Crews who mount framed solar modules on roofs need a mid clamp: the fitting that stands between two neighbouring modules, sets the gap and presses both frames onto the rail. They work on a slope in gloves, often with one hand free. The clamp must arrive as one unit, go into the rail from above at any point, stay there while the second module is laid, and be tightened from above with one tool. It must also bond both anodised frames to the rail. It then stays outdoors, wet and unattended, for 25 years.

The rail is mill-finish aluminium with a flat top. Its slot is 8.5 mm wide between lips 3 to 3.8 mm thick, over a channel at least 12 mm wide and 16 mm deep from the rail's top. The module gap runs across the rail.

This is a cheap product, bought by the pallet, so seconds of labour count. The maker works in aluminium profiles and small metal parts. Its saw cannot cut a blank shorter than 23.5 mm, nor can it part a longer blank into several pieces.

| Target or limit | Value |
|---|---|
| Yearly volume | 2,000,000 |
| Frame heights, one clamp for all | 40 to 50 mm |
| Gap between modules | 18 to 23 mm |
| Overlap on each frame | 5 to 8 mm |
| Bearing length along each frame | at least 45 mm |
| Height above the frames | at most 6 mm |
| Push to fit into the rail | at most 150 N |
| Tightening, size 40 six-lobe bit | 15 N m |
| Wind uplift on one clamp | 2 kN |
| Resistance, frame to rail | at most 0.1 ohm |
| Mass | at most 65 g |
| Removal from the rail | with hand tools |

**Design reasoning**

**What the clamp has to carry**

The wind asks for 2 kN, but the wrench asks for more. With a dry stainless M8 screw and a torque factor of about 0.31, 15 N m gives 15 / (0.31 × 0.008) = 6 kN. That preload sizes everything between the frames and the rail. It also exceeds the uplift three times, and still more than twice when the screw's lock takes its full share of the torque, so the frames should stay pressed down in a gust.

**Getting hold of the rail from above**

My first thought is a nut that drops through the slot and turns a quarter. It could be at most about 8.4 mm wide, and an M8 thread would leave 0.2 mm of metal a side. A hammer-head bolt does fit, but the fitter has to turn it and keep it turned while tightening. Neither suits one gloved hand.

I choose a foot shaped like an inverted U. Its two legs end in barbs that spring under the lips, and a thick bridge joins them and takes the screw. The legs are the spring, so no other piece is needed.

The barbs measure 10.4 mm across their rounded corners, so in an 8.5 mm slot each leg must bend 0.96 mm. Stress for a given bend falls with the square of the leg's length, so I put the bridge as high as the thinnest frame allows. The foot is 47 mm tall. On a 40 mm frame with 3 mm lips, that leaves 1.4 mm under the clamp top.

From barb to top groove a leg then works over 28 mm. It is 15.5 mm wide and 1.4 mm thick in its upper grip grooves. A leg 1.4 mm thick throughout would need 32 N at the barb and one 1.6 mm thick 48 N, so I take 40 N. The stress is 40 × 28 / (15.5 × 1.4² / 6) = 220 MPa. Legs of 20 mm would see about 430 MPa and stay bent. Aluminium 6061-T6 yields at 240 MPa at least, but 48 N would give 265 MPa, so it isn't shown that mine spring back. Their true stiffness, with ribs and grooves, has to be worked out.

The barbs taper at about 10 degrees, and at about 13 once the legs are bent. With friction of 0.3 to 0.6, the push for both legs comes to roughly 45 to 80 N. The throat between the necks is 2.4 mm wide and clicking in uses 1.92 mm of it, so the necks meet before a clumsy push bends the legs much further.

**The necks**

Between shoulders and barbs there is 4.5 mm for the lips: 3.8 mm for the thickest and 0.7 mm for the radii at the necks' ends. With 3.9 mm the thickest lips would need edges rounded by about 0.4 mm before the legs could spring right back, and the brief promises no rounding. The tips reach 15.1 mm below the rail's top, where the channel has at least 16 mm. The necks are 8.4 mm across, which keeps the foot from turning in the slot, and each is 3 mm thick.

Each barb is loaded about 2 mm outside the middle of its neck. At 6 kN the neck's skin would see 3,000 × 2.05 / (15.5 × 3² / 6) in bending plus 3,000 / 46.5 in tension, about 330 MPa. So the skin yields at first tightening while the core stays elastic. At 2 kN the same sum gives 110 MPa. A wider throat would thin the necks, so I keep it at the width of a slitting saw.

**One screw for 40 to 50 mm frames**

The bridge is 7 mm thick and tapped M8. Some 6.7 mm of thread gives about 126 mm² in shear, or 48 MPa at 6 kN, so a separate nut would add nothing.

With the wings 58.4 mm above the shoulders, the screw's tip stands above two ribs inside the legs, and the legs are free to click in. As the screw goes down it enters the 8 mm gap between the ribs and backs them, so the legs cannot close.

This settles the length at 35 mm. On a 50 mm frame, at least 1.3 mm of the ribs' flats is backed by full thread. A 30 mm screw would stop above the ribs. On a 40 mm frame the 35 mm tip stays 0.8 mm above the throat at worst, while a 40 mm screw would run into it.

I don't accept that only friction locks this screw: nobody checks its torque in 25 years, and once it works loose a gust can take a module off the roof. So I buy it with a polyamide patch along one side of the thread, from 5 to 24 mm below the head. The bridge holds the screw from 5.6 mm below the head on a 40 mm frame and down to 23.4 mm on a 50 mm one, so it always sits on the patch. A short patch near the tip would have passed right through it on a 40 mm frame.

The patch may stand 0.3 mm proud, so that the screw still drops through the top's 8.4 mm hole. It may drag with 4 N m at most, which leaves 11 / (0.31 × 0.008) = 4.4 kN of preload.

**The top, and the gap it sets**

A plain bar across the frames would press them down, but they could close up to the 15.5 mm foot, under the 18 mm limit. I extend the section downwards into two skirts with beads 20.5 mm apart over their crests. The frames lie against these.

Because the gap crosses the rail, the foot's 15.5 mm length lies between the skirts. On each side 2.5 mm is shared by 0.55 mm of play, a 1.3 mm skirt and 0.65 mm of bead. With the screw backed off and the top lifted against its head, the skirts clear the foot by 2.5 mm and the top turns freely.

The wings are 34 mm across and 50 mm long. The screw head sits in a trough 13.5 mm wide and ends 0.2 mm below the crests.

I check the 4.2 mm web at the full 6 kN, with the load taken near the middle of each overlap, 13 mm from the centre. It sees 3,000 × 9.6 / (41.6 × 4.2² / 6) = 235 MPa beside the screw hole. The softer 6063 would yield there, so the top is 6061-T6 too. Its 240 MPa leaves nothing for the hole's notch, so the web should grow to 5 mm: that gives 166 MPa and still clears the foot by 0.6 mm. Both pieces in steel at these sections would bring the clamp to about 130 g.

**Through the anodising**

Ridges extruded under the wings would be little harder than the frames. I press one stainless pin into each wing, with a point 0.6 mm proud. Sinking a 1.4 mm point needs about 1.5 mm² × 650 MPa = 1 kN, and the screw can give each pin 3 kN, or 2.2 kN when its patch drags most. The pins stand at opposite corners, so the screw lies midway between them and loads them equally.

**Making two million**

Top and foot are constant sections, so both are extruded, aged, sawn, drilled and tumbled. The ribs, barbs and grooves then come from the die. The top is sawn at 50 mm and drilled in a turn-over jig.

The foot is harder on this shop. A 23.5 mm foot would not fit a 20.5 mm gap, so each blank is faced down by 8 mm and a third of it becomes chips. Its profile carries a tie across the throat, which spares the die a slender tongue. One pass of a 2.4 mm saw removes the tie before the bridge is drilled and tapped.

The pins are cold headed, knurled and passivated. The screw is bought with its patch on: a cheese head M8x35 in A2-70 with a size 40 socket, otherwise left dry.

Assembly follows the stack. Both pins are pressed in from below, the screw is dropped through the web, and the foot is held in a nest while the screw is driven through its bridge. Driving stops while the legs are still free.

**Check against the brief**

- Volume: not shown. Cycle times for 2,000,000 a year and the cost are still to be found, and the foot's waste counts against it.
- Frames of 40 to 50 mm: met for lips of 3 to 3.8 mm, with sharp edges too. Tightening still draws the radii beside the barbs onto such edges, so the pull test below must include sharp lips.
- Gap: met, 20.5 mm.
- Overlap: met, 6.75 mm.
- Bearing length: met, 50 mm.
- Height above frames: met, 5 mm.
- Push: estimated at 45 to 80 N, more on a galled rail; to be tested.
- 15 N m: to be tested by pulling feet from the real rail, because the necks' skin yields and the top's web has almost nothing in hand. I estimate that the necks yield right through at about 7.3 kN. A waxed screw could reach 9 kN, so it must stay dry. Polyamide smeared on the thread may ease it too, so the test must use the patched screw. Whatever it shows, the foot should change to an alloy that yields above 330 MPa. The legs' bending at 6 kN is still to be calculated: straight pull alone puts 138 MPa on their grooves.
- Uplift of 2 kN: to be tested. The legs count on the slot's walls to prop them.
- Resistance: to be tested, with the patched screw. The points are small, so a heavy fault current needs its own test.
- Mass: met, 58 g.
- Removal: to be tested. The screw is backed out of the ribs and pliers close the legs just above the shoulders, or the clamp slides out of the rail's end.
- Screw's lock: to be proved by a vibration test. The bridge wears the patch as the screw goes down, so the test must include 40 mm frames, where it goes furthest.
- 25 years outdoors: open. Stainless steel touches bare aluminium at the pins and thread, so the resistance and pull tests must be repeated after salt spray.

One more thing stays open. No spring holds the top up, so the fitter lifts it over the frames. Unless a trial in gloves proves that one hand can do it, the clamp needs a spring there.

design.py (build123d, millimetres) builds the pieces and their assembly, and ends with product, the parts list, where each made piece names the folder of its shop programs. Its other words: bodies: what moves as one, the first standing still; joins: how the copies of a body hold; joints: a tree, each at 0 in the pose drawn; stops: copies that meet at the end of a range; followers: pushed along until they touch; order: each copy with the way it comes from, and how far; show: about six seconds of the product at work; stands: false if it is held, hung or bolted down; mounted: what a wall, door or bench holds; comes_out: pulls right out; part_of: the larger machine; limbs: a latch, tab or flap that bends as part of its piece; carries: the load of its use; yearly: how many are made in a year; spec: the ratings, loads, sizes and flows of such a product; turn: leaves its place by turning; tools: tool points with their payload.

FILE: design.py
"""Click-in mid clamp for framed solar modules 40 to 50 mm high."""
from build123d import *


# Clamp top, an extruded H. Heights count from the underside of the wings.
TOP_L, TOP_W = 50, 34
WING_H, WING_EDGE = 5, 0.7
TROUGH_W, WEB_DROP, WEB_T = 13.5, 1, 4.2
WALLS_W, SKIRT_GAP, SKIRT_H = 19.2, 16.6, 24  # set wide, for stout walls and the foot either way round
MODULE_GAP = 20.5  # over the beads, which the module frames lie against
BEAD_H, BEAD_CREST = 5.5, 2  # above the skirt's lower edge
TOE_W, TOE_T, TOE_LEAD = 20, 1, 1.8  # the lower edges lead the foot in
CORNER_R, ROOT_R = 0.4, 0.6
SCREW_HOLE, HOLE_MOUTH = 8.4, 9.2  # ISO 273 fine for M8, its mouth clear of the screw's fillet

# Click foot, an extruded U. Heights count from the tips of the barbs.
FOOT_L, FOOT_W, CAVITY_W = 15.5, 14, 10.8
FOOT_H, BRIDGE_W, THREAD_MOUTH = 47, 11, 8.6
BRIDGE_T = 7  # its underside is set high, for longer, softer legs
HAUNCH_Z, HAUNCH_R, ROOF_R = 43, 4, 1
POCKET_W = 9.8  # below the ribs the legs thicken, against the barbs' offset pull
RIB_Z, RIB_H, RIB_SLOPE, RIB_R = 30, 4.4, 0.6, 1  # set high, so that the screw reaches them on the thickest frame
RIB_GAP = 8  # the screw only backs the ribs; its pull draws the barbs outward, under the lips
THROAT_TOP, THROAT_Z, THROAT_R, THROAT_EDGE_R = 18.9, 15.3, 3, 1  # set low, to clear the screw's tip on the thinnest frame
THROAT_W = 2.4  # set narrow: the necks are thicker, and they meet before a leg is bent too far
GRIP_Z, GRIP_PITCH, GRIP_COUNT, GRIP_DEPTH, GRIP_R = 19, 1.3, 16, 0.2, 1.1
# Necks, shoulders and barbs mate with the rail's 8 mm click channel: M8 slot 8.5 wide, lips 3 to 3.8 thick
NECK_W, NECK_R = 8.4, 0.3
SHOULDER_Z, SHOULDER_W, SHOULDER_LEAD = 15.1, 13.2, 2.9  # set high: the thickest lips clear both neck radii, even with sharp edges
BARB_Z, BARB_W, BARB_R = 10.6, 10.5, 0.2  # a flat ledge bears under each lip; the die is wire cut for this radius
TIP_W, TIP_T = 6.6, 0.9
LEG_FLEX = 2  # degrees, as the barb passes the lip

# Screw: M8 to ISO 261, head to ISO 14580, ISO 10664 socket of size 40. Its locking patch is not drawn
THREAD_D, PITCH = 8, 1.25
SCREW_L, SCREW_CHAMFER, SHANK_R = 35, 1.25, 0.4
HEAD_D, HEAD_H, HEAD_R = 13, 5.8, 0.5
SOCKET_A, SOCKET_B, SOCKET_TURN = 6.75, 4.85, 42
SOCKET_DEPTH = 3.1
LOBE_R, FLUTE_R = 0.7, 1.4

# Bonding pins, at opposite corners of the top
PIN_X, PIN_Y, PIN_HOLE, PIN_L = 19.5, 13, 3, 2.5
PIN_D, PIN_END_D, PIN_LEAD = 3.2, 2.6, 0.6  # over the knurl, and the cone that starts it in its hole
PIN_HEAD_D = 4.4  # a countersunk head takes the thrust of the point
POINT_D, POINT_FLAT, POINT_H = 1.4, 0.2, 0.6  # pierces the frame's anodising
PIN_PLACES = [(-PIN_X, -PIN_Y), (PIN_X, PIN_Y)]

# From the shoulders to the wings: backed off, and on a 40 mm frame with the barbs drawn up to the thinnest lips
OPEN, SHUT = 58.4, 38.5
WING_Z = SHOULDER_Z + OPEN
WEB_Z = WING_Z - WEB_DROP


def round_corners(sketch, radius, *corners):
    """Rounds the corners of a sketch that lie at the given points."""
    fillet([sketch.vertices().sort_by_distance(corner)[0] for corner in corners], radius)


def top_section():
    crest, edge, tip = (TROUGH_W / 2, WING_H), (TOP_W / 2, WING_EDGE), (TOP_W / 2, 0)
    wing_root, floor = (WALLS_W / 2, 0), (TROUGH_W / 2, -WEB_DROP)
    bead_root, bead = (WALLS_W / 2, BEAD_H - SKIRT_H), (MODULE_GAP / 2, BEAD_CREST - SKIRT_H)
    toe, heel = (TOE_W / 2, -SKIRT_H), (TOE_W / 2 - TOE_T, -SKIRT_H)
    lead, skirt_root = (SKIRT_GAP / 2, TOE_LEAD - SKIRT_H), (SKIRT_GAP / 2, -WEB_DROP - WEB_T)
    with BuildSketch() as section:
        with BuildLine():
            TangentArc(crest, edge, tangent=(1, 0))
            Polyline(edge, tip, wing_root, bead_root)
            TangentArc(bead, bead_root, tangent=(0, 1))
            TangentArc(bead, toe, tangent=(0, -1))
            Polyline(toe, heel, lead, skirt_root, (0, -WEB_DROP - WEB_T), (0, -WEB_DROP), floor, crest)
        make_face()
        round_corners(section, ROOT_R, wing_root, floor)
        round_corners(section, CORNER_R, crest, edge, tip, bead_root, toe, heel, lead, skirt_root)
        mirror(about=Plane.YZ)
    return section.sketch


def make_top():
    with BuildPart() as top:
        with BuildSketch(Plane.YZ):
            add(top_section())
        extrude(amount=TOP_L / 2, both=True)
        with Locations((0, 0, -WEB_DROP)):
            CounterSinkHole(SCREW_HOLE / 2, HOLE_MOUTH / 2, counter_sink_angle=90)
        with Locations([Location((x, y, 0), (180, 0, 0)) for x, y in PIN_PLACES]):
            CounterSinkHole(PIN_HOLE / 2, PIN_HEAD_D / 2, depth=WING_H, counter_sink_angle=90)
    return top.part


def foot_section():
    corner, haunch = (BRIDGE_W / 2, FOOT_H), (FOOT_W / 2, HAUNCH_Z)
    waist, instep = (FOOT_W / 2, SHOULDER_Z + SHOULDER_LEAD), (THROAT_W / 2, BARB_Z)
    shoulder = [(SHOULDER_W / 2, SHOULDER_Z), (NECK_W / 2, SHOULDER_Z)]
    neck, barb = (NECK_W / 2, BARB_Z), (BARB_W / 2, BARB_Z)
    tip = [(TIP_W / 2, 0), (TIP_W / 2 - TIP_T, 0)]
    throat = [(THROAT_W / 2, THROAT_Z), (POCKET_W / 2, THROAT_TOP)]
    rib_roots = [(CAVITY_W / 2, RIB_Z + side * RIB_H / 2) for side in (-1, 1)]
    rib_face = [(RIB_GAP / 2, RIB_Z + side * (RIB_H / 2 - RIB_SLOPE)) for side in (-1, 1)]
    roof = (CAVITY_W / 2, FOOT_H - BRIDGE_T)
    with BuildSketch() as section:
        with BuildLine():
            Polyline((0, FOOT_H), corner, haunch, waist, *shoulder, neck, barb, *tip, instep, *throat,
                     rib_roots[0], *rib_face, rib_roots[1], roof, (0, FOOT_H - BRIDGE_T), close=True)
        make_face()
        round_corners(section, HAUNCH_R, haunch)
        round_corners(section, ROOF_R, corner, roof)
        round_corners(section, THROAT_R, instep, throat[1])
        round_corners(section, THROAT_EDGE_R, throat[0])  # small, to keep the necks thick up to the shoulders
        round_corners(section, RIB_R, *rib_face)
        round_corners(section, CORNER_R, *shoulder, *tip, *rib_roots)
        round_corners(section, NECK_R, neck)
        round_corners(section, BARB_R, barb)
        # finger grip
        with Locations([(FOOT_W / 2 - GRIP_DEPTH + GRIP_R, GRIP_Z + i * GRIP_PITCH) for i in range(GRIP_COUNT)]):
            Circle(GRIP_R, mode=Mode.SUBTRACT)
        mirror(about=Plane.YZ)
    return section.sketch


def make_foot():
    with BuildPart() as foot:
        with BuildSketch(Plane.YZ):
            add(foot_section())
        extrude(amount=FOOT_L / 2, both=True)
        with Locations((0, 0, FOOT_H)):  # M8 tapped through the bridge
            CounterSinkHole(THREAD_D / 2, THREAD_MOUTH / 2, depth=BRIDGE_T, counter_sink_angle=90)
    return foot.part


def pin_profile():
    """Radius and height from the point up. The head's face lies level with the wing's underside."""
    return [(0, -POINT_H), (POINT_FLAT / 2, -POINT_H), (POINT_D / 2, 0), (PIN_HEAD_D / 2, 0),
            (PIN_D / 2, (PIN_HEAD_D - PIN_D) / 2), (PIN_D / 2, PIN_L - PIN_LEAD),
            (PIN_END_D / 2, PIN_L), (0, PIN_L)]


def make_pin():
    with BuildPart() as pin:
        with BuildSketch(Plane.XZ):
            Polygon(*pin_profile(), align=None)
        revolve(axis=Axis.Z)
    return pin.part


def make_screw():
    with BuildPart() as screw:
        with BuildSketch():
            Circle(HEAD_D / 2)
        extrude(amount=HEAD_H)
        fillet(screw.edges().filter_by(GeomType.CIRCLE), HEAD_R)
        with BuildSketch():
            Circle(THREAD_D / 2)
        extrude(amount=-SCREW_L)
        chamfer(screw.edges().sort_by(Axis.Z)[0], SCREW_CHAMFER)
        fillet(screw.edges().filter_by_position(Axis.Z, 0, 0).sort_by(SortBy.RADIUS)[0], SHANK_R)
        # six-lobe socket
        with BuildSketch(Plane.XY.offset(HEAD_H)):
            Circle(SOCKET_A / 2 - LOBE_R)
            with PolarLocations(SOCKET_B / 2 + FLUTE_R, 6, start_angle=30):
                Circle(FLUTE_R, mode=Mode.SUBTRACT)
            with PolarLocations(SOCKET_A / 2 - LOBE_R, 6):
                Circle(LOBE_R)
        extrude(amount=-SOCKET_DEPTH, mode=Mode.SUBTRACT)
    return screw.part


if __name__ == "__main__":
    pin = make_pin()
    assembly = Compound(children=[
        Location((0, 0, WING_Z)) * make_top(),  # Clamp top-1
        Location((0, 0, 0)) * make_foot(),  # Click foot-1
        Location((0, 0, WEB_Z), (0, 0, SOCKET_TURN)) * make_screw(),  # Screw-1
        *[Location((x, y, WING_Z)) * pin for x, y in PIN_PLACES],  # Bonding pin
    ])

TRAVEL = OPEN - SHUT
SCREW_TURN = 360 * TRAVEL / PITCH
BACK_OUT = FOOT_H - WEB_Z + SCREW_L  # until the screw leaves its thread
FOOT_LIFT = WEB_Z - WEB_T - FOOT_H
LEG_ROOT_Z = GRIP_Z + (GRIP_COUNT - 1) * GRIP_PITCH  # the top groove, where a leg bends most
LEGS = {"front leg": -1, "back leg": 1}
UPLIFT, PRELOAD = 2000, 6000  # newtons: wind on one clamp, and the dry screw at 15 N m

product = {
    "name": "Click-in solar module mid clamp",
    "yearly": 2000000,
    "pieces": {
        "Clamp top": {"folder": "clamp_top", "material": "aluminium 6061-T6", "finish": "aluminium"},
        "Click foot": {"folder": "click_foot", "material": "aluminium 6061-T6", "finish": "aluminium"},
        "Bonding pin": {"folder": "bonding_pin", "material": "stainless steel 304", "finish": "stainless steel"},
        "Screw": {"bought": "hexalobular cheese head screw M8x35, T40, A2-70, polyamide patch 5 to 24 mm below the head",
                  "material": "stainless steel 304", "finish": "stainless steel",
                  "threads": [{"male": True, "d": THREAD_D, "pitch": PITCH, "from": [0, 0, 0], "to": [0, 0, -SCREW_L]}]},
    },
    "bodies": {"top": ["Clamp top-1", "Bonding pin-1", "Bonding pin-2"], "foot": ["Click foot-1"], "screw": ["Screw-1"]},
    "joins": [["Bonding pin-1", "Clamp top-1", "press"], ["Bonding pin-2", "Clamp top-1", "press"]],
    # The screw hangs by its head on the web and draws the foot up, until the frames stop it.
    # The foot turns all round below the skirts; between them it stands along or across the top.
    "joints": [
        {"name": "foot", "type": "turn-slide", "on": "top", "moves": "foot", "at": [0, 0, WING_Z], "axis": [0, 0, 1],
         "range": {"slide": [-BACK_OUT, FOOT_LIFT], "turn": [-180, 180]}, "comes_out": True},
        {"name": "tighten", "type": "screw", "on": "foot", "moves": "screw", "at": [0, 0, FOOT_H], "axis": [0, 0, -1],
         "pitch": PITCH, "range": [-360 * BACK_OUT / PITCH, SCREW_TURN], "comes_out": True},
    ],
    "stops": [{"joint": "foot.slide", "at": FOOT_LIFT, "between": ["Click foot-1", "Clamp top-1"]}],
    "followers": [{"joint": "foot.slide", "between": ["Screw-1", "Clamp top-1"], "toward": -1}],
    # Each leg bends along its length and does not hinge at one line
    "limbs": [{"name": name, "of": "Click foot-1", "range": [0, LEG_FLEX],
               "box": [[-FOOT_L, min(0, side * FOOT_W), -1], [FOOT_L, max(0, side * FOOT_W), LEG_ROOT_Z]],
               "at": [0, side * (FOOT_W + CAVITY_W) / 4, LEG_ROOT_Z], "axis": [-side, 0, 0]}
              for name, side in LEGS.items()],
    "order": [
        {"put": ["Clamp top-1"]},
        {"put": ["Bonding pin-1", "Bonding pin-2"], "from": [0, 0, -1], "travel": 30},
        {"put": ["Screw-1"], "from": [0, 0, 1], "travel": 45},
        {"put": ["Click foot-1"], "from": [0, 0, -1], "travel": 15},  # it is screwed on
    ],
    "show": [
        {"move": dict.fromkeys(LEGS, LEG_FLEX), "seconds": 0.7},
        {"move": dict.fromkeys(LEGS, 0), "seconds": 0.3},
        {"move": {"foot.turn": 90}, "seconds": 1},
        {"move": {"tighten": SCREW_TURN}, "seconds": 4, "steady": True},
    ],
    "stands": False,
    # On the roof the rail holds the foot, and the fitter lifts the loose top onto the frames, which then hold it
    "mounted": ["Clamp top-1"],
    "part_of": "solar module mounting system",
    "carries": [{"on": ["Click foot-1"], "newtons": UPLIFT}],  # the rail pulls at the two barbs
    "spec": {
        "size": [TOP_L, TOP_W, WING_Z + WING_H], "grams": 58,
        "mates": [["Click foot-1", "8 mm click channel", [0, 0, SHOULDER_Z], [0, 0, -1]],
                  ["Clamp top-1", "module frame 40 to 50", [0, 0, WING_Z], [0, 0, -1]]],
        # It comes out with tools, not by fingers: the screw is backed out of the ribs, and pliers just above the
        # shoulders close both legs. It also slides out of the rail's end.
        "swap": {"pull": [0, 0, 1], "grip": "Click foot-1", "release": "front leg", "live": False, "tools": True},
        # It only bonds the array: the system's volts, the string fuse, and the test current.
        "volts": 1500, "amps": 25, "ka": 0.75, "watts_lost": 0,
        # The hand turns the dry screw through a T40 bit and a torque wrench
        "work": [{"drive": "tighten", "by": "hand", "out": "foot.slide", "travel": TRAVEL, "newtons": PRELOAD}],
        "loads": [{"joint": "tighten", "newton_metres": 15},
                  {"on": "Click foot-1", "newtons": PRELOAD, "way": [0, 0, -1], "at": [0, 0, BARB_Z]}],
    },
}
